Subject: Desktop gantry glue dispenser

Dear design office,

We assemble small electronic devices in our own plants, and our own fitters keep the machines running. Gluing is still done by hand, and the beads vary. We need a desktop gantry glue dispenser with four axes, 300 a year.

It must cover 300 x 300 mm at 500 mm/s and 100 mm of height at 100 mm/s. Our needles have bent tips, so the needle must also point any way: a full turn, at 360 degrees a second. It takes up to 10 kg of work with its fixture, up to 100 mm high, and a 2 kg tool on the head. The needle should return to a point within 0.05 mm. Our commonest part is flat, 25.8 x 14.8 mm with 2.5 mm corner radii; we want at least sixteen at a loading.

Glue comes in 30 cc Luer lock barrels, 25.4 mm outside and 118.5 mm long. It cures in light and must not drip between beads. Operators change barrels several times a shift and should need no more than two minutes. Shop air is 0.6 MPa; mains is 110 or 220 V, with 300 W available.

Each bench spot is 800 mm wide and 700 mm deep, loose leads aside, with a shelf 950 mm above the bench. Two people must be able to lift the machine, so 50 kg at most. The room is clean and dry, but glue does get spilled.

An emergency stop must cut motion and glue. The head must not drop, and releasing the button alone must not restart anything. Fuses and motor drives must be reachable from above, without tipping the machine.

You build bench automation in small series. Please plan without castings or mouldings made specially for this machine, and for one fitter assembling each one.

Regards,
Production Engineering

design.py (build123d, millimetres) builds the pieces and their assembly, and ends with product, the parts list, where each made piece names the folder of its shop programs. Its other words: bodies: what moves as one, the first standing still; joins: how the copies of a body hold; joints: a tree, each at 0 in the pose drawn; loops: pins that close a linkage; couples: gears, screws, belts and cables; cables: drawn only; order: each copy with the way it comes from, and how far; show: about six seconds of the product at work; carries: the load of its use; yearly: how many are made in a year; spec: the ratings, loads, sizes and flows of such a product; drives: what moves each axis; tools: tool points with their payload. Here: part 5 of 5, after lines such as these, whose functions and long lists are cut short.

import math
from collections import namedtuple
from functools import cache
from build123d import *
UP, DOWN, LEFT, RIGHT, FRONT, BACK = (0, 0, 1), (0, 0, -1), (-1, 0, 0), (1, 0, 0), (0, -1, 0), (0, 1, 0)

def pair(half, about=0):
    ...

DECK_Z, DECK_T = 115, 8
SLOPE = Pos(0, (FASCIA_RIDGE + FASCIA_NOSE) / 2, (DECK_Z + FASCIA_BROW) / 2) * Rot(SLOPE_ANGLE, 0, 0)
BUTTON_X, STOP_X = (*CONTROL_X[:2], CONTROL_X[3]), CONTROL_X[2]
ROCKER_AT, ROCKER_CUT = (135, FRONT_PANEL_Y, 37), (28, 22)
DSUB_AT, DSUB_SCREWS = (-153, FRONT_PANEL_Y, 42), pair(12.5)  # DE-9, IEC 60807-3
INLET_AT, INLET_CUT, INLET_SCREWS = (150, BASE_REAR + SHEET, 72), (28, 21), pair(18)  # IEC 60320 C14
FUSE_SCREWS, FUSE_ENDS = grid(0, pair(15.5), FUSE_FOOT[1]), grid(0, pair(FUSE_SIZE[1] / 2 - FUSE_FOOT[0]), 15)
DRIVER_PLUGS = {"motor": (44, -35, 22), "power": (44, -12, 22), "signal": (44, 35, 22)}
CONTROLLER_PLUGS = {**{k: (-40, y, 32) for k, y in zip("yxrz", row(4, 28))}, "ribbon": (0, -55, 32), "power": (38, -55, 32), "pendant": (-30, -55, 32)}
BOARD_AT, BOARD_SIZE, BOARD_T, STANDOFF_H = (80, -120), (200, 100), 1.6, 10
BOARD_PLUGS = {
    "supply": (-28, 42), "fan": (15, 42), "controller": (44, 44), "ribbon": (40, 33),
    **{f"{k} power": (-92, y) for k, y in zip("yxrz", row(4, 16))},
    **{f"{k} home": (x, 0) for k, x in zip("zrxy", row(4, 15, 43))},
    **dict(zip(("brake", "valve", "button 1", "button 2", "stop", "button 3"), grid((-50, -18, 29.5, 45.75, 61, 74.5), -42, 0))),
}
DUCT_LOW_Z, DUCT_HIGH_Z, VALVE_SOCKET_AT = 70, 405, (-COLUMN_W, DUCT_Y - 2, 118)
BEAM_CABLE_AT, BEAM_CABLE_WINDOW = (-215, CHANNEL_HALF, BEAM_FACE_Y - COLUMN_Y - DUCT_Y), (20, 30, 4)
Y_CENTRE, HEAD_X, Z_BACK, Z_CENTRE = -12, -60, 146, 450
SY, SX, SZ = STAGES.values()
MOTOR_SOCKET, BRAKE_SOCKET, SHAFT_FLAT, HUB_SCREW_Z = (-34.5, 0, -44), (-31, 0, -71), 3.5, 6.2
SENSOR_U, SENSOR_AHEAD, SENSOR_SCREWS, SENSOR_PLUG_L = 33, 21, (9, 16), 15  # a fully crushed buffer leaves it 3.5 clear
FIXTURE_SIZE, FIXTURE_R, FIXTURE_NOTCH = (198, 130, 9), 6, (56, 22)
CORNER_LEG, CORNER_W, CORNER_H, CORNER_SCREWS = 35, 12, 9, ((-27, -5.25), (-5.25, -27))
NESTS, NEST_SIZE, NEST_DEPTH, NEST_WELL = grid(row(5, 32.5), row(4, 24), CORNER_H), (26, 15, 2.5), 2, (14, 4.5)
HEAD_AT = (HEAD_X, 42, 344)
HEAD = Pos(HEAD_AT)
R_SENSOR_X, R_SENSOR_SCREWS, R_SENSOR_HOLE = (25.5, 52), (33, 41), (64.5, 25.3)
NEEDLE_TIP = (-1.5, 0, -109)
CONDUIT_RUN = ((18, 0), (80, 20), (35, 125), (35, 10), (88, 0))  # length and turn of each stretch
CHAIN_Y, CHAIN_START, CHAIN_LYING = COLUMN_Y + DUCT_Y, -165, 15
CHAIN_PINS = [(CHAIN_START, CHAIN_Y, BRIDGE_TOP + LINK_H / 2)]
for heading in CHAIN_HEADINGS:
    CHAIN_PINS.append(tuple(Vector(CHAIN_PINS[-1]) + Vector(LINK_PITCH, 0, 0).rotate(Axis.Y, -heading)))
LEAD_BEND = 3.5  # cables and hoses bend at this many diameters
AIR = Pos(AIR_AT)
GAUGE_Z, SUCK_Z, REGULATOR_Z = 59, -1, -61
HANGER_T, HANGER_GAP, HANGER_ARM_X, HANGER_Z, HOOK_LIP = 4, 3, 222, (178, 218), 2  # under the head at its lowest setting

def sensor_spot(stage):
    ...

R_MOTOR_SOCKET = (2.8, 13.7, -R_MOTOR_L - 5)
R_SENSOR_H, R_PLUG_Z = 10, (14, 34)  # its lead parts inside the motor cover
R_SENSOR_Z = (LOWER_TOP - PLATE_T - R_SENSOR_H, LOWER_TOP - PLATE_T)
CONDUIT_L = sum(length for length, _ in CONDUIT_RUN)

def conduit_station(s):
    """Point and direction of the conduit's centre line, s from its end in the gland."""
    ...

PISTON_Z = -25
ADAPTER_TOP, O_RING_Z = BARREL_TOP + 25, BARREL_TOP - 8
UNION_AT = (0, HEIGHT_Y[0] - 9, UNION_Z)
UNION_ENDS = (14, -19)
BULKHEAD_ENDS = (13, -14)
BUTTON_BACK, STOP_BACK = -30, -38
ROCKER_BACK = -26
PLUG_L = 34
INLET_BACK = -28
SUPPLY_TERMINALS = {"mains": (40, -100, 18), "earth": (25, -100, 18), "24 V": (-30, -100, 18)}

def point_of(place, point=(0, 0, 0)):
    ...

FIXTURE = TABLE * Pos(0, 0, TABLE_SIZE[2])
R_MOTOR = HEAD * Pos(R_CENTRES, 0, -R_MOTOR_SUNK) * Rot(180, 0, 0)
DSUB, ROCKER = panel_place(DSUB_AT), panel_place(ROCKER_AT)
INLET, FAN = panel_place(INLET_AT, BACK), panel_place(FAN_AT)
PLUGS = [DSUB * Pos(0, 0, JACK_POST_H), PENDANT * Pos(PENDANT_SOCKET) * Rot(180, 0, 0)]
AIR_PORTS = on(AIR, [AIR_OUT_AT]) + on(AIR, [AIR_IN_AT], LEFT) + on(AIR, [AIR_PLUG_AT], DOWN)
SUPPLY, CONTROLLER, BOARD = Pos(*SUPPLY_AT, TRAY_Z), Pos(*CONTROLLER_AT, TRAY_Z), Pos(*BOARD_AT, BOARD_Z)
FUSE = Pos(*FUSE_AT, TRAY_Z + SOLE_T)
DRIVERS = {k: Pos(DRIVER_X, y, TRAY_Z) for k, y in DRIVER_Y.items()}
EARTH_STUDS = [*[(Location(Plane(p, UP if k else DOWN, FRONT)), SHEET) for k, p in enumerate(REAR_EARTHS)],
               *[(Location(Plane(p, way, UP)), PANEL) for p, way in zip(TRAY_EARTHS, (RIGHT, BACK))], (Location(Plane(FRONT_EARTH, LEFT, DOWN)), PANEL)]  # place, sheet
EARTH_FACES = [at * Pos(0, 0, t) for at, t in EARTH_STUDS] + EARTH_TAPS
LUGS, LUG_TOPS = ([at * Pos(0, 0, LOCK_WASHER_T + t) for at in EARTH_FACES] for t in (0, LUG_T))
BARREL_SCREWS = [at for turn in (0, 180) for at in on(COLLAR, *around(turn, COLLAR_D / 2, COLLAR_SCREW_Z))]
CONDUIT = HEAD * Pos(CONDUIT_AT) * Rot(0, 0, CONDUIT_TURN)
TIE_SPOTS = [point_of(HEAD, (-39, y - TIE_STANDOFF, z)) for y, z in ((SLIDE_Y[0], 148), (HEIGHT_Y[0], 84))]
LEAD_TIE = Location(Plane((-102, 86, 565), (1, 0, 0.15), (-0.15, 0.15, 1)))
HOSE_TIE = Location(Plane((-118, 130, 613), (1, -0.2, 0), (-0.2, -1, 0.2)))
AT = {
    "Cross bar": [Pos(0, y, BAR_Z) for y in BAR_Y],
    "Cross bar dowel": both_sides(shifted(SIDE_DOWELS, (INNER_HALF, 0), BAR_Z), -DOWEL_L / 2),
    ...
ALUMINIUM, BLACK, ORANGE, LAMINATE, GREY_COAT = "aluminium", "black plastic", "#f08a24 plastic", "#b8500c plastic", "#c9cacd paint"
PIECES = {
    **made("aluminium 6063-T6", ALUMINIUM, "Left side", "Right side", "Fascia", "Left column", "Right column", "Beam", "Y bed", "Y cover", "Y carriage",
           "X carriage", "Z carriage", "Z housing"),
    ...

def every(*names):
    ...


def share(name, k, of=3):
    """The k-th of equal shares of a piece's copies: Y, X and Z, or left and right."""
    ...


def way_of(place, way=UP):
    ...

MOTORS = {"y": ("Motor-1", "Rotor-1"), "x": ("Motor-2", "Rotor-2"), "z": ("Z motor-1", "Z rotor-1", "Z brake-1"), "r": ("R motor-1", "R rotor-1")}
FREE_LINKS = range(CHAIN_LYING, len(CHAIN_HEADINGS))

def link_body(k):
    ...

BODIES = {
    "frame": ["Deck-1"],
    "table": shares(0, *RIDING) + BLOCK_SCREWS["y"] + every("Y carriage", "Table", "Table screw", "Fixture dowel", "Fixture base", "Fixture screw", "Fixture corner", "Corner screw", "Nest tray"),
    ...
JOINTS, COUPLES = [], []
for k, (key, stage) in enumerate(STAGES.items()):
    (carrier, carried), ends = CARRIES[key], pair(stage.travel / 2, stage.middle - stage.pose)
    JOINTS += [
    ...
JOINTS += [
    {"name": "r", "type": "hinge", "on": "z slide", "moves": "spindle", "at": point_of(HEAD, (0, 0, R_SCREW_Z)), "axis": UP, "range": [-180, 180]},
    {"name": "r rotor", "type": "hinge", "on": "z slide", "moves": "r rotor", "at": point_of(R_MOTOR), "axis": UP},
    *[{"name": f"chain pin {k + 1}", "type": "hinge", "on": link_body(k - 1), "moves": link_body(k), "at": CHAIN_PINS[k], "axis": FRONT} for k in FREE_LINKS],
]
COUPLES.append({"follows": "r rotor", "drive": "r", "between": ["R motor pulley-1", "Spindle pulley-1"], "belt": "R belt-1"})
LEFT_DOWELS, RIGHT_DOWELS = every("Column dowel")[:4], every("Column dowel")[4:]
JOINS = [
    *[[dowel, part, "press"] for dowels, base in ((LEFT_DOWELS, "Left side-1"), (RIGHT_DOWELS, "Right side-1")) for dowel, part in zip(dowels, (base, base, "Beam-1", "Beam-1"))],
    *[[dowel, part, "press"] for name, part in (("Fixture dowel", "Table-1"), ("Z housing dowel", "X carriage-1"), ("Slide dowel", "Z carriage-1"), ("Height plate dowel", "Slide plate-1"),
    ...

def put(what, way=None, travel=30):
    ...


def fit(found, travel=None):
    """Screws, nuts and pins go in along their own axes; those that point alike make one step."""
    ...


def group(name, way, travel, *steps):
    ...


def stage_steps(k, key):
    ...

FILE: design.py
def earth_steps(*numbers):
    """Toothed washer, lug and nut or screw; a stud is first pressed in from behind its sheet."""
    tops, steps = every("Earth nut", "Earth screw", "Lid earth screw"), []
    for k in numbers:
        steps += [put([f"Earth stud-{k + 1}"], way_of(EARTH_FACES[k], DOWN), 15)] * (k < len(EARTH_STUDS))
        steps += [put([copy], way_of(EARTH_FACES[k]), 15) for copy in (f"Lock washer-{k + 1}", f"Ring lug-{k + 1}", tops[k])]
    return steps


def bolts(name, side, keep=lambda k: True):
    """One side's M6 bolts, with the serrated washers that bond the anodised frame."""
    return [step for part in ("washer", "bolt") for step in fit([copy for k, copy in enumerate(share(f"{name} {part}", side, 2)) if keep(k)])]


OUT_OF_SLOPE, INTO_SLOPE = way_of(SLOPE), way_of(SLOPE, DOWN)
ORDER = [
    put(["Left side-1"]), put(["Side edging-1"], RIGHT),
    *[step for k, bar in enumerate(every("Cross bar")) for step in group(f"cross bar {k + 1}", RIGHT, 30, put([bar]), *fit(every("Cross bar dowel")[k::3], 14))],
    *bolts("Cross bar", 0), put(["Right side-1"], RIGHT), *bolts("Cross bar", 1), *earth_steps(9, 10),
    put(["Fuse holder-1"], UP), *fit(every("Fuse screw")),
    *group("fascia", FRONT, 40, put(["Front panel-1"]), *earth_steps(8), put(["Fascia-1"], UP), put(every("Button"), OUT_OF_SLOPE, 40), *fit(every("Button nut")),
           put(["Stop switch-1", "Stop mushroom-1"], OUT_OF_SLOPE, 50), put(["Stop nut-1"], INTO_SLOPE, 40),
           *fit(every("Front panel screw"), 10), put(["Mains switch-1", "Mains rocker-1"], FRONT), put(["Pendant socket-1"], FRONT), *fit(every("Jack post")), *fit(every("Jack post nut"), 14),
           put(["Cheek-1"], LEFT), put(["Cheek-2"], RIGHT), *fit(every("Cheek screw"))),
    *fit(every("Fascia screw"), 55), *fit(every("Y dowel")), *group("deck", UP, 30, put(["Deck-1"]), *earth_steps(11)), *fit(every("Deck screw")),
    put(["Y bed-1"], UP), *fit(every("Y bed screw")), *stage_steps(0, "y"),
    put(["Y end plate-2"], BACK), *fit(every("Y end screw")[4:6]), put(["Y cover-1"], UP), *fit(every("Y end screw")[6:]), put(["Y end plate-1"], FRONT), *fit(every("Y end screw")[:4]),
    *group("rear panel", BACK, 40, put(["Rear panel-1"]), *earth_steps(*range(6)), put(["Fan-1"], FRONT), put(["Mains inlet-1"], BACK, 35),
           *fit(every("Fan screw", "Inlet screw")), *fit(every("Fan nut", "Inlet nut"))),
    *fit(every("Rear panel screw")), put(every("Foot"), DOWN),
    *group("tray", DOWN, 80, put(["Tray-1"]), put(every("Standoff", "Tray nut"), DOWN, 15), *earth_steps(6, 7), put(["Power supply-1"], UP), *fit(every("Supply screw")),
           *[put([f"Stepper driver-{k}", f"Driver terminals-{k}"], UP) for k in range(1, 5)], put(["Motion controller-1", "Connection board-1"], UP),
           *fit(every("Driver screw", "Controller screw", "Board screw"))),
    *fit(every("Tray screw")),
    *fit(LEFT_DOWELS[:2]), put(["Left column-1"], LEFT), *bolts("Column", 0, lambda k: k % 4 < 2),
    *group("beam", RIGHT, 30, put(["Beam-1"]), *fit(LEFT_DOWELS[2:])), *bolts("Column", 0, lambda k: k % 4 > 1), *stage_steps(1, "x"),
    # The left column's bolts are only snug until the right column sits on its dowels.
    *fit(RIGHT_DOWELS), put(["Right column-1"], RIGHT), *bolts("Column", 1), put(every("Column cap"), UP), *fit(every("Column cap screw")),
    put(["Valve plug-2"], LEFT), put(["Beam edging-1"], UP), put(["X hood-1"], BACK), *fit(every("X hood screw")), put(every("Cover pad"), FRONT), put(["X cover-1"], FRONT), *fit(every("X cover screw")),
    *fit(every("Z housing dowel")), put(["Z housing-1"], FRONT), *fit(every("Z housing screw")), *stage_steps(2, "z"),
    put(["Z cap-1"], DOWN), put(["Z cap-2"], UP), *fit(every("Z cap screw")), put(["Z cover-1"], FRONT), *fit(every("Z cover screw")),
    *group("z hood", BACK, 110, put(["Z hood-1"]), *fit(every("Hood nut"), 10), put(["Hood edging-1"], RIGHT, 10)), *fit(every("Z hood screw")),
    *group("chain bracket", RIGHT, 30, put(["Chain bracket-1"]), *fit(every("Chain nut"))), *fit(every("Chain bracket screw")),
    put(["Chain foot-1", "Chain head-1"], UP), *fit(every("Chain screw")),
    *[{"put": [link], "in_place": "threaded"} for link in every("Chain link")],  # bought snapped together, and clipped to its two ends as one length
    *fit(every("Slide dowel")),
    *group("slide", FRONT, 30, put(["Slide plate-1"]), *fit(every("Height plate dowel")), put(["Height plate-1"], FRONT), *fit(every("Height plate screw")), put(["Height key-1"], FRONT, 10),
           put(["Mast-1"], FRONT), *fit(every("Mast screw")), put(["Union-1", "Union collet-1"], FRONT), put(["Union screw-1"], BACK)),
    *fit(every("Slide screw")),
    *group("head", FRONT, 30,
           put(["Upper plate-1"]), put(["R inner ring-1", "R outer ring-1"], UP), put(list(MOTORS["r"]), UP, 40), *fit(every("R motor screw")),
           put(["R motor pulley-1"], DOWN), *fit(["R set screw-1"], 12), put(["Head bracket-1"], BACK), *fit(["Plate dowel-1", "Plate dowel-3", "Plate screw-1", "Plate screw-3"]),
           put(["Lower plate-1"], FRONT), *fit(["Plate dowel-2", "Plate dowel-4", "Plate screw-2", "Plate screw-4"]),
           put(["Spindle pulley-1"], FRONT, 60),
           {"put": ["R belt-1"], "in_place": "wound"},  # endless: looped over both pulleys before the spindle closes its way
           # The lower bearing is pressed onto the bare spindle by its inner ring. A stepped sleeve on the spindle's shoulder and the outer ring
           # then presses both home, with a tube anvil on the upper plate and its bearing's rings, and a fork spacer between the plates.
           *group("spindle", DOWN, 85, put(["Spindle-1"]), put(["R inner ring-2", "R outer ring-2"], UP, 70)),
           put(["Holder-1"], DOWN), *fit(["R set screw-2", "R set screw-4"], 8), put(["Home dog-1"], RIGHT, 10), put(["R sensor-1"], DOWN), *fit(every("R sensor screw")),
           put(["R sensor plug-1"], BACK, 15), put(["R cover back-1"], BACK), *fit(["R cover screw-3", "R cover screw-4"])),
    *fit(every("Bracket screw"), 18), put(["Collar-1"], UP), *fit(["R set screw-3"], 6),
    *group("r cover", UP, 70, put(["R cover-1"]), put(["Conduit gland-1"], UP), put(["Gland nut-1"], DOWN, 15)), *fit(["R cover screw-1", "R cover screw-2", "R cover screw-5"]),
    put(["Conduit-1"], UP, 20), put(every("Cable tie"), FRONT, 10), {"put": every("Lead tie", "Hose tie"), "in_place": "tied"},
    put(["Table-1"], UP), *fit(every("Table screw", "Fixture dowel")), put(["Fixture base-1"], UP), *fit(every("Fixture screw")),
    put(every("Fixture corner"), UP), *fit(every("Corner screw")), put(["Nest tray-1"], UP),
    *group("syringe", UP, 145, put(["Barrel-1"]), {"put": ["Glue-1"], "in_place": "poured"}, put(["Piston-1"], UP, 70), put(["Needle hub-1", "Needle-1"], DOWN)),
    *[put(screw, way_of(at), 10) for at, *screw in zip(BARREL_SCREWS, every("Barrel screw"), every("Barrel pad"))],
    {"group": "adapter", "steps": [put(["Barrel adapter-1"]), put(["Adapter seal-1"], DOWN, 10)]},
    {**put(["@adapter"], UP, 20), "turn": {"at": HEAD_AT, "axis": UP, "angle": 90}},
    *group("air box", LEFT, 30, put(["Air box-1"]), *fit(every("Air box spacer"), 10), *fit(every("Bulkhead")), put(["Valve plug-1"], DOWN), *fit(every("Port nut"), 14),
           put(every("Gauge", "Gauge dial", "Gauge hand", "Gauge glass"), FRONT, 45), put(["Gauge stirrup-1"], BACK, 45),
           put(["Gauge fitting-1"], BACK), put(["Suck-back valve-1", "Suck-back knob-1"], BACK), put(["Suck-back nut-1"], FRONT),
           *group("regulator", BACK, 120, put(["Regulator-1", "Regulator knob-1"]), put(["Relief valve-1"], RIGHT, 10)), put(["Regulator nut-1"], FRONT, 45),
           *group("valve", BACK, 70, put(["Solenoid valve-1"]), put(["Exhaust valve-1"], UP, 10)), put(["Ejector-1"], BACK, 80), *fit(every("Air unit screw"))),
    *fit(every("Air mount screw"), 115),
    *group("air box back", BACK, 30, put(["Air box back-1"]), *fit(every("Air box nut"), 10)), *fit(every("Air box screw")),
    # All leads are now plugged in from above, and the lids close the base.
    put(["Left inner lid-1", "Right inner lid-1"], BACK, 520),
    *group("left lid", BACK, 520, put(["Left lid-1"]), *earth_steps(12)), *group("right lid", BACK, 520, put(["Right lid-1"]), *earth_steps(13)),
    *fit(every("Lid screw")),
    put(["Rear rail-1"], BACK), *fit(every("Rear rail screw")),
    put(["Pendant hanger-1"], FRONT), *fit(every("Hanger screw"), 15),
    {"put": every("Pendant", "Pendant keys", "Pendant screen", "Pendant handle"), "path": [[0, 0, HOOK_LIP + 0.3], [0, -30, 0]]},
    *fit(every("Pendant plug"), 12), *fit(every("Thumbscrew"), 14),
]


# ================================================================ cables and hoses
def lay(body, d, *corners):
    """Stations of a cable that runs straight from corner to corner, and rounds each at LEAD_BEND diameters."""
    corners = [Vector(p) for p in corners]
    ways = [(b - a).normalized() for a, b in zip(corners, corners[1:])]
    stations = [(corners[0], ways[0])]
    for corner, before, after in zip(corners[1:], ways, ways[1:]):
        reach = LEAD_BEND * d * math.tan(math.radians(before.get_angle(after)) / 2)
        stations += [(corner - before * reach, before), (corner + after * reach, after)]
    stations.append((corners[-1], ways[-1]))
    kept = [s for s, following in zip(stations, stations[1:]) if (s[0] - following[0]).length > 0.5] + stations[-1:]
    return [[body, [round(v, 2) for v in point], [round(v, 4) for v in way]] for point, way in kept]


def hang(body, first, last, *points):
    """Stations of a free length of cable that curves through the points, leaving along first and arriving along last."""
    chords = [(Vector(b) - Vector(a)).normalized() for a, b in zip(points, points[1:])]
    ways = [Vector(first), *(a + b for a, b in zip(chords, chords[1:])), Vector(last)]
    return [[body, [round(v, 2) for v in point], [round(v, 4) for v in way.normalized()]] for point, way in zip(points, ways)]


def cable(d, finish, *corners, body="frame"):
    return {"d": d, "finish": finish, "through": lay(body, d, *corners)}


def arch(start, end, z, *over):
    """Corners of a lead that rises from one terminal, crosses at the height z and drops on another."""
    return [start, (*start[:2], z), *[(*p, z) for p in over], *drop(end, z)]


def drop(end, z):
    return [(*end[:2], z), end]


def board_plug(name):
    return point_of(BOARD, (*BOARD_PLUGS[name][:2], BOARD_T))


def driver_plug(key, name):
    return point_of(DRIVERS[key], DRIVER_PLUGS[name])


def controller_plug(name):
    return point_of(CONTROLLER, CONTROLLER_PLUGS[name])


def motor_plug(stage, socket=MOTOR_SOCKET):
    return point_of(stage.frame * Pos(stage.motor, 0, 0), socket)


def sensor_tail(stage, z):
    """Corners of a home sensor's lead, from behind the floor at the depth z into its plug."""
    return [point_of(stage.frame, (*sensor_spot(stage)[:2], w)) for w in (z, stage.seat - SENSOR_PLUG_L)]


def through_chain(y):
    middles = [(Vector(a) + Vector(b)) / 2 for a, b in zip(CHAIN_PINS, CHAIN_PINS[1:])]
    return [[link_body(k), [round(middles[k].X, 2), y, round(middles[k].Z, 2)], way_of(AT["Chain link"][k], RIGHT)] for k in range(FREE_LINKS[0] - 1, len(middles))]


DUCT_X, CHAIN_RISE_X, HOOD_DROP_X = (-243, -251.5), BEAM_CABLE_AT[0], -21
LANE_Z, CHAIN_IN_Z, CHAIN_OUT_Z = 77, CHAIN_PINS[0][2], CHAIN_PINS[-1][2]
LANES = {"r motor": 204.3, "z motor": 210, "brake": 215, "z home": 218.5, "r home": 222, "air": 227}
MOTOR_LEAD, R_LEAD, THIN_LEAD, SIGNAL_LEAD, MAINS_LEAD, EARTH_LEAD, HOSE, TUBE = 5.5, 4.5, 3, 4, 6, 2.5, 6, 4
SHEATH, GREY, CLEAR_HOSE, GREEN_YELLOW = "black rubber", "grey plastic", "#d9dcdf plastic", "#8fbf26 plastic"


def to_head(name, d, in_base, on_carriage):
    """From the base up the left column, through the drag chain and down inside the Z hood."""
    y = LANES[name]
    rising = [(DUCT_X[0], y, LANE_Z), (DUCT_X[0], y, DUCT_HIGH_Z - 23), (CHAIN_RISE_X, y, DUCT_HIGH_Z + 15), (CHAIN_RISE_X, y, CHAIN_IN_Z), (CHAIN_START, y, CHAIN_IN_Z)]
    return lay("frame", d, *reversed(in_base), *rising) + out_of_chain(y, d, on_carriage)


def out_of_chain(y, d, on_carriage):
    return through_chain(y) + lay("x carriage", d, (CHAIN_PINS[-1][0] - 12, y, CHAIN_OUT_Z), (HOOD_DROP_X, y, CHAIN_OUT_Z), *on_carriage)


def through_ties(spot, x, over):
    """Through the hose's tie at this spot in the bundle, over the top of the Z housing, and down through the leads' tie."""
    return hang("x carriage", way_of(HOSE_TIE), way_of(LEAD_TIE, DOWN), point_of(HOSE_TIE, (*spot, 0)), over, point_of(LEAD_TIE, (x, 0, 0)))


def to_r_cover(d, x, y, *inside):
    """Down the slide's left side, up into the conduit, and through it into the motor cover."""
    frame = CONDUIT * Pos(0, y, 0)
    end, way = conduit_station(CONDUIT_L)
    tied = [(p[0] + x, *p[1:]) for p in TIE_SPOTS]
    bends = [sum(length for length, _ in CONDUIT_RUN[:k]) for k in range(len(CONDUIT_RUN))]
    marks = [conduit_station(s) for s in (bends[4], bends[3], (bends[2] + bends[3]) / 2, bends[2], bends[1])]
    along = [["z slide", [round(v, 2) for v in point_of(frame, point)], way_of(frame, -heading)] for point, heading in marks]
    return (lay("z slide", d, *tied, (tied[1][0], tied[1][1] - 8 + y, 376), point_of(frame, end + way * 12), point_of(frame, end)) + along
            + lay("z slide", d, point_of(frame), *inside))


def panel_lead(x, back, d, name, z):
    start = point_of(SLOPE, (x, 0, back))
    down = (start[2] - z) / -INTO_SLOPE[2]
    return cable(d, SHEATH, start, point_of(SLOPE, (x, 0, back - down)), (x, -228, z), *drop(board_plug(name), z))


def earth_lead(start, end, *corners):
    return cable(EARTH_LEAD, GREEN_YELLOW, start, *corners, end)


def air_tube(d, *corners):
    return cable(d, "#3d7fd0 plastic", *[point_of(AIR, p) for p in corners])


R_PLUG, R_SENSOR_TAIL = point_of(R_MOTOR, R_MOTOR_SOCKET), point_of(HEAD, (R_SENSOR_X[1], 0, sum(R_SENSOR_Z) / 2))
R_HOLE, UNION = point_of(HEAD, (*R_SENSOR_HOLE, 0)), HEAD * Pos(UNION_AT)
R_PLUG_ENDS = [point_of(HEAD, (*R_SENSOR_HOLE, z)) for z in R_PLUG_Z]
VALVE_LEAD_ENDS, VALVE_TAIL = [point_of(at, (0, 0, 14)) for at in AT["Valve plug"]], point_of(AT["Valve plug"][1], (0, 0, -10.5))
Y_PLUG, X_PLUG, Z_PLUG, BRAKE_PLUG = motor_plug(SY), motor_plug(SX), motor_plug(SZ), motor_plug(SZ, BRAKE_SOCKET)
MAINS, EARTH, DC = (point_of(SUPPLY, p) for p in SUPPLY_TERMINALS.values())
FUSE_OUT, FUSE_IN = (point_of(FUSE, p) for p in FUSE_ENDS)
(TO_FRAME, FROM_INLET, TO_TRAY, TO_RIGHT_LID, TO_DECK, TO_LEFT_LID, TRAY_IN, TO_SUPPLY, FRONT_IN,
 FRAME_IN, TO_FRONT, DECK_IN, LEFT_LID_IN, RIGHT_LID_IN) = (point_of(lug, (17, 0, 2)) for lug in LUGS)
EARTH_LANE_Z = 93

#   110/220 V, 3 A: inlet > 2 x 1 mm2 > T 5 A fuse under the right lid > rocker, both poles > supply.
#   Earth, 1.5 mm2: inlet > its own stud on the zinc-plated rear panel, whose other studs lead to the right side (> front panel), tray (> supply), deck and the lids' outer halves.
#     The lid screws clamp the inner halves bare on the bare cross bars.
#     Serrated washers under the M6 bolts bond sides, cross bars, columns and beam; the fascia's screws run from a bare cross bar into bare threads.
#   24 V, 14.6 A: supply > 2 x 2.5 mm2 > board. Through F2 (2 A): controller 0.25 A, fan 0.08 A, four home sensors and the stop loop.
#   Stop loop: mushroom > latch K2, which only the reset button sets > valve and brake at once, K1 and Q3 each through an off-delay timer of its own.
#     The mushroom's other contact is a controller input, set to brake the axes under power: 0.1 s for X and Y. The timers run for 0.2 s, 20 % more or less,
#     from K2's fall, and the controller has no line to them.
#   Switched 24 V, 7 A at most: F1 (10 A) > soft start Q3 (3 A for 0.1 s) > relay K1 > four drivers (2 A for Y, X and Z, 1 A for R; 2 x 0.75 mm2).
#     K1 closes dead, either of the two cuts the drives, and K1's rest contact tells the controller that both are off.
#   Z: a diode and 9900 uF keep its driver holding for 45 ms after the timers or a mains cut take its rail. The brake is cut at once, by the mushroom
#     or by the switched rail falling under 21.5 V, and bites in 20 ms through a 36 V suppressor.
#   Motors: Y, X, Z 3 A and R 1.7 A, each from its DM542 by 4 x 0.5 mm2; step, direction and enable come from the controller.
#   Valve and brake (0.17 A each): F3 (0.5 A) > switches Q1 and Q2. Home sensors, three buttons: board > ribbon > controller inputs.
#   Pendant: 5 V and RS-232 from the controller, through the front socket. There are no encoders. Every motor and sensor unplugs at its own end.
CABLES = [
    cable(MAINS_LEAD, SHEATH, point_of(INLET, (-6, 0, INLET_BACK)), (156, 215, INLET_AT[2]), (FUSE_IN[0], 205, FUSE_IN[2]), FUSE_IN),
    cable(MAINS_LEAD, SHEATH, FUSE_OUT, (FUSE_OUT[0], 145, FUSE_OUT[2]), (200, 110, ROCKER_AT[2]), (200, -190, ROCKER_AT[2]),
          (141, -240, ROCKER_AT[2]), point_of(ROCKER, (6, 0, ROCKER_BACK))),
    cable(MAINS_LEAD, SHEATH, point_of(ROCKER, (-6, 0, ROCKER_BACK)), (129, -230, ROCKER_AT[2]), (190, -178, ROCKER_AT[2]), (190, -50, ROCKER_AT[2]), (186, -10, 64), *drop(MAINS, 64)),
    earth_lead(point_of(INLET, (7, 0, INLET_BACK)), FROM_INLET, (143, 226, INLET_AT[2]), (FROM_INLET[0], 226, EARTH_LANE_Z), (*FROM_INLET[:2], EARTH_LANE_Z)),
    earth_lead(TO_FRAME, FRAME_IN, (*TO_FRAME[:2], 36), (FRAME_IN[0], 238, FRAME_IN[2])),
    earth_lead(TO_FRONT, FRONT_IN, (TO_FRONT[0], -246, TO_FRONT[2]), (160, -252, FRONT_IN[2]), (160, *FRONT_IN[1:])),
    earth_lead(TO_TRAY, TRAY_IN, (*TO_TRAY[:2], EARTH_LANE_Z), (TO_TRAY[0], 215, EARTH_LANE_Z - 6), (178, 140, INLET_AT[2]), (178, TRAY_IN[1], INLET_AT[2]), (178, *TRAY_IN[1:])),
    earth_lead(TO_SUPPLY, EARTH, (TO_SUPPLY[0], 1, TO_SUPPLY[2]), (TO_SUPPLY[0], 1, 54), (*EARTH[:2], 54)),
    earth_lead(TO_DECK, DECK_IN, (*TO_DECK[:2], EARTH_LANE_Z), (TO_DECK[0], 225, DECK_IN[2]), (TO_DECK[0], *DECK_IN[1:])),
    *[earth_lead(stud, lug, (*stud[:2], EARTH_LANE_Z), (stud[0], 165, EARTH_LANE_Z), (lug[0], 165, lug[2]))  # its loop lets the lid's outer half tilt up
      for stud, lug in ((TO_LEFT_LID, LEFT_LID_IN), (TO_RIGHT_LID, RIGHT_LID_IN))],
    cable(MAINS_LEAD, "red plastic", *arch(DC, board_plug("supply"), 64)),
    cable(THIN_LEAD, "red plastic", *arch(board_plug("controller"), controller_plug("power"), 68)),
    cable(1.2, GREY, *arch(board_plug("ribbon"), controller_plug("ribbon"), 58.5)),
    *[cable(1.6, finish, point_of(FAN, (22 + k, -16, 15)), (k - 52, 225, 42), (k - 54, 195, 56), (k - 54, -30, 56), *drop(point_of(Pos(k, 0, 0), board_plug("fan")), 56))
      for k, finish in zip(pair(1.25), ("red plastic", BLACK))],
    *[cable(SIGNAL_LEAD, "red plastic", *arch(board_plug(f"{k} power"), driver_plug(k, "power"), 58.5, *over))
      for k, over in zip("yxrz", ((), (), ((-80, -60), (-80, 40)), ((-70, -50), (-70, 160))))],
    *[cable(SIGNAL_LEAD, GREY, *arch(controller_plug(k), driver_plug(k, "signal"), 70.5)) for k in "yxrz"],
    cable(SIGNAL_LEAD, GREY, *arch(controller_plug("pendant"), (DSUB_AT[0], -246, DSUB_AT[2]), 83, (DSUB_AT[0], -200)), point_of(DSUB, (0, 0, -10))),
    *[panel_lead(x, BUTTON_BACK, THIN_LEAD, f"button {k + 1}", 66) for k, x in enumerate(BUTTON_X)],
    panel_lead(STOP_X, STOP_BACK, SIGNAL_LEAD, "stop", 61),
    cable(MOTOR_LEAD, GREY, Y_PLUG, (Y_CENTRE, 182, Y_PLUG[2]), (-60, 165, Y_PLUG[2] + 1), (-60, driver_plug("y", "motor")[1], Y_PLUG[2] + 1), *drop(driver_plug("y", "motor"), Y_PLUG[2] + 1)),
    cable(THIN_LEAD, SHEATH, *reversed(sensor_tail(SY, LANE_Z - DECK_Z + DECK_T)), (-46, -30, LANE_Z), *drop(board_plug("y home"), LANE_Z)),
    cable(MOTOR_LEAD, GREY, X_PLUG, (100, *X_PLUG[1:]), (-200, 226.3, X_PLUG[2] + 8), (DUCT_X[1], 226.3, X_PLUG[2] + 8), (DUCT_X[1], 226.3, 63.5), (-180, 226.3, 63.5), (-180, driver_plug("x", "motor")[1], 63.5),
          *drop(driver_plug("x", "motor"), 63.5)),
    cable(THIN_LEAD, SHEATH, *reversed(sensor_tail(SX, -22)), (-150, 226.3, 400), (DUCT_X[0], 226.3, 400), (DUCT_X[0], 226.3, LANE_Z), (-66, 226.3, LANE_Z), (-66, -46, LANE_Z),
          *drop(board_plug("x home"), LANE_Z)),
    {"d": MOTOR_LEAD, "finish": SHEATH, "through": to_head("z motor", MOTOR_LEAD, [(-145, 210, LANE_Z), (-145, driver_plug("z", "motor")[1], LANE_Z), *drop(driver_plug("z", "motor"), LANE_Z)],
                                                          [(HOOD_DROP_X, 210, 508), *drop(Z_PLUG, 508)])},
    {"d": THIN_LEAD, "finish": SHEATH, "through": to_head("brake", THIN_LEAD, [(-84, 215, LANE_Z), (-84, -130, LANE_Z), *drop(board_plug("brake"), LANE_Z)],
                                                         [(HOOD_DROP_X, 215, 522), *drop(BRAKE_PLUG, 522)])},
    {"d": THIN_LEAD, "finish": SHEATH, "through": to_head("z home", THIN_LEAD, [(-78, 218.5, LANE_Z), (-78, -70, LANE_Z), *drop(board_plug("z home"), LANE_Z)],
                                                         [(HOOD_DROP_X, 218.5, 516), (-93, 218.5, 516), (-93, 170, 516), *sensor_tail(SZ, -24)])},
    {"d": R_LEAD, "finish": SHEATH, "through": to_head("r motor", R_LEAD, [(-165, 204.3, LANE_Z), (-165, driver_plug("r", "motor")[1], LANE_Z), *drop(driver_plug("r", "motor"), LANE_Z)],
                                                      [(HOOD_DROP_X, 204.3, 498), (-116, 204.3, 498), (-116, 196, 540)])
     + [["x carriage", [-116, 182, 575], [0, -0.4, 1]]] + through_ties((3, -0.6), 1.7, (-111, 96, 597))
     + to_r_cover(R_LEAD, 1.7, -1.7, R_PLUG)},
    {"d": THIN_LEAD, "finish": SHEATH, "through": to_head("r home", THIN_LEAD, [(-72, 222, LANE_Z), (-72, -58, LANE_Z), *drop(board_plug("r home"), LANE_Z)],
                                                         [(HOOD_DROP_X, 222, 508), (-124, 222, 508), (-120, 170, 512)])
     + hang("x carriage", (0, -1, 0.5), UP, (-116, 146, 524), (-124, 134, 546), (-116, 138, 572), (-115, 146, 594)) + through_ties((-0.6, -3.2), -2.3, (-114.5, 97, 594))
     + to_r_cover(THIN_LEAD, -2.3, 2.4, (29, 32.4, 418), (*R_HOLE[:2], 400), R_PLUG_ENDS[1])},
    cable(THIN_LEAD, SHEATH, R_PLUG_ENDS[0], (*R_HOLE[:2], R_SENSOR_TAIL[2]), (R_HOLE[0], *R_SENSOR_TAIL[1:]), R_SENSOR_TAIL, body="z slide"),
    {"d": HOSE, "finish": SHEATH, "through": hang("frame", DOWN, RIGHT, VALVE_LEAD_ENDS[0], (-311, 173, 178), (-298, 198, 136), VALVE_LEAD_ENDS[1])},
    cable(THIN_LEAD, SHEATH, VALVE_TAIL, (*VALVE_TAIL[:2], 70), (-120, VALVE_TAIL[1], 70), (-120, -175, 70), (30, -180, 70), *drop(board_plug("valve"), 70)),
    cable(THIN_LEAD, SHEATH, *[point_of(AIR, p) for p in ((0, 15, -101), (0, 15, -88), (28, 9, -88), (28, 9, -35), (28, 21, -35))]),
    {"d": 7, "finish": ORANGE, "through": (
        hang("frame", DOWN, (-0.06, -1, 0), point_of(PLUGS[1], (0, 0, PLUG_L)), (202, -74, 121), (223, -148, 119), (225, -220, 119))
        + lay("frame", 7, (222, -245, 120), (220, -266, 120), (215, -307, 78), (210, -342, 4), (205, -450, 4), (-140, -450, 4), (-145, -392, 4), (DSUB_AT[0], -352, DSUB_AT[2]),
              point_of(PLUGS[0], (0, 0, PLUG_L))))},
    # Air: inlet > regulator with relief valve > valve > hose > union > barrel. When the valve drops, the barrel and hose (58 cc at most) blow down
    # through the exhaust check valve in 0.15 s; it then shuts, and the ejector, which the suck-back valve feeds, draws on the barrel.
    air_tube(HOSE, (-33.5, 62, -91), (-10, 62, -91), (-10, 36, -91)),
    air_tube(HOSE, (-8, 32, -33), (-8, 32, -4), (20, 32, -4)),
    air_tube(HOSE, (36, 32, 49), (36, 32, 62), (0, 45, 83), (0, 45, 96)),
    air_tube(TUBE, (-24, 34, -61), (-39, 34, -61), (-39, 72, -25), (-39, 72, 40), (-39, 46.5, GAUGE_Z), (-14, 46.5, GAUGE_Z)),
    air_tube(TUBE, (0, 30, -91), (38, 30, -91), (38, 14, -68), (38, 14, SUCK_Z), (20, 14, SUCK_Z)),
    air_tube(TUBE, (-20, 14, SUCK_Z), (-36, 14, SUCK_Z), (-36, 14, 14)),
    air_tube(TUBE, (-36, 26, 28), (-36, 58, 28), (0, 58, 6), (36, 58, 6), (36, 58, 24)),
    {"d": HOSE, "finish": CLEAR_HOSE, "through": (
        hang("frame", UP, RIGHT, point_of(AIR_PORTS[0], (0, 0, BULKHEAD_ENDS[0])), (-303, 200, 492), (-260, 220, 508), (-210, 236, 489), (-176, 227, 470), (-148, 227, CHAIN_IN_Z))
        + out_of_chain(LANES["air"], HOSE, [(HOOD_DROP_X, 227, 522), (-124, 227, 522), (-124, 196, 578), (-122, 165, 600)])
        + hang("x carriage", way_of(HOSE_TIE), (-0.75, -0.1, 0.63), point_of(HOSE_TIE, (-2.1, 1.2, 0)), (-152, 104, 627), (-193, 98, 651))
        + [["z slide", [-225, 95, 726], [0.03, -0.1, 1]], ["z slide", [-145, 80, 802], RIGHT],
           ["z slide", point_of(UNION, (0, 0, 40)), DOWN], ["z slide", point_of(UNION, (0, 0, UNION_ENDS[0])), DOWN]])},
    # Nylon, stiff enough to turn the union's swivel
    {"d": TUBE, "finish": CLEAR_HOSE, "through": [["z slide", point_of(UNION, (0, 0, UNION_ENDS[1])), DOWN], ["z slide", [-54, 68, 590], [0, -0.05, -1]],
                                                  ["z slide", [-61, 54, 488], [0, -0.18, -1]], ["spindle", point_of(HEAD, (0, 0, ADAPTER_TOP)), DOWN]]},
]


# ================================================================ the work
def over_nest(column, line):
    """The X and Y moves that bring a nest's middle under the needle."""
    x, y, _ = NESTS[4 * column + line]
    return {"x": Y_CENTRE + x - HEAD_X, "y": HEAD_AT[1] - SY.pose - y}


DIP = point_of(FIXTURE, (0, 0, FIXTURE_SIZE[2] + CORNER_H + 0.5))[2] - point_of(HEAD, NEEDLE_TIP)[2]
BLOW_DOWN = {"move": {"z": DIP}, "seconds": 0.2}  # the needle waits for the barrel to vent
SHOW = [
    {"move": {**over_nest(0, 0), "r": -180}, "seconds": 1.1}, {"move": {"z": DIP}, "seconds": 0.7}, {"move": {"r": 180}, "seconds": 1}, BLOW_DOWN, {"move": {"z": DIP + 25}, "seconds": 0.3},
    {"move": over_nest(3, 3), "seconds": 0.6}, {"move": {"z": DIP}, "seconds": 0.3}, {"move": {"r": -180}, "seconds": 1}, BLOW_DOWN, {"move": {"z": 0}, "seconds": 0.7},
    {"move": {"x": 0, "y": 0, "r": 0}, "seconds": 0.8},
]

product = {
    "name": "Desktop gantry glue dispenser",
    "yearly": 300,
    "pieces": PIECES,
    "bodies": BODIES,
    "joins": JOINS,
    "joints": JOINTS,
    "loops": [{"between": [link_body(FREE_LINKS[-1]), "x carriage"], "at": CHAIN_PINS[-1], "axis": FRONT}],
    "couples": COUPLES,
    # 60 mm a turn: 1.9 N m holds 195 N and runs with 110 N; 1.2 N m holds 125 N. R doubles its motor's 0.5 N m.
    "drives": [
        {"joint": "y", "by": MOTORS["y"], "rated": 110, "peak": 195, "speed": 500},
        {"joint": "x", "by": MOTORS["x"], "rated": 110, "peak": 195, "speed": 500},
        {"joint": "z", "by": MOTORS["z"][:2], "rated": 100, "peak": 125, "speed": 100, "brake": True},
        {"joint": "r", "by": MOTORS["r"], "rated": 0.8, "peak": 1.0, "speed": 360},
    ],
    "tools": [{"on": "Holder-1", "at": point_of(HEAD, NEEDLE_TIP), "payload_kg": 2}, {"on": "Table-1", "at": point_of(FIXTURE), "payload_kg": 10}],
    "carries": [{"on": ["Nest tray-1"], "newtons": 100}],
    "cables": CABLES,
    "order": ORDER,
    "show": SHOW,
    "spec": {"grams": 45000, "volts": 220, "watts": 300, "mates": [["Motor-1", "NEMA 23"], ["R motor-1", "NEMA 17"]], "loads": [{"in": "Barrel-1", "bar": 6.5}],
             "flows": [{"of": "air", "bar": 6, "in": point_of(HEAD, (0, 0, ADAPTER_TOP - 2)), "out": point_of(HEAD, (0, 0, PISTON_Z + 10)), "bore": 2}]},
}
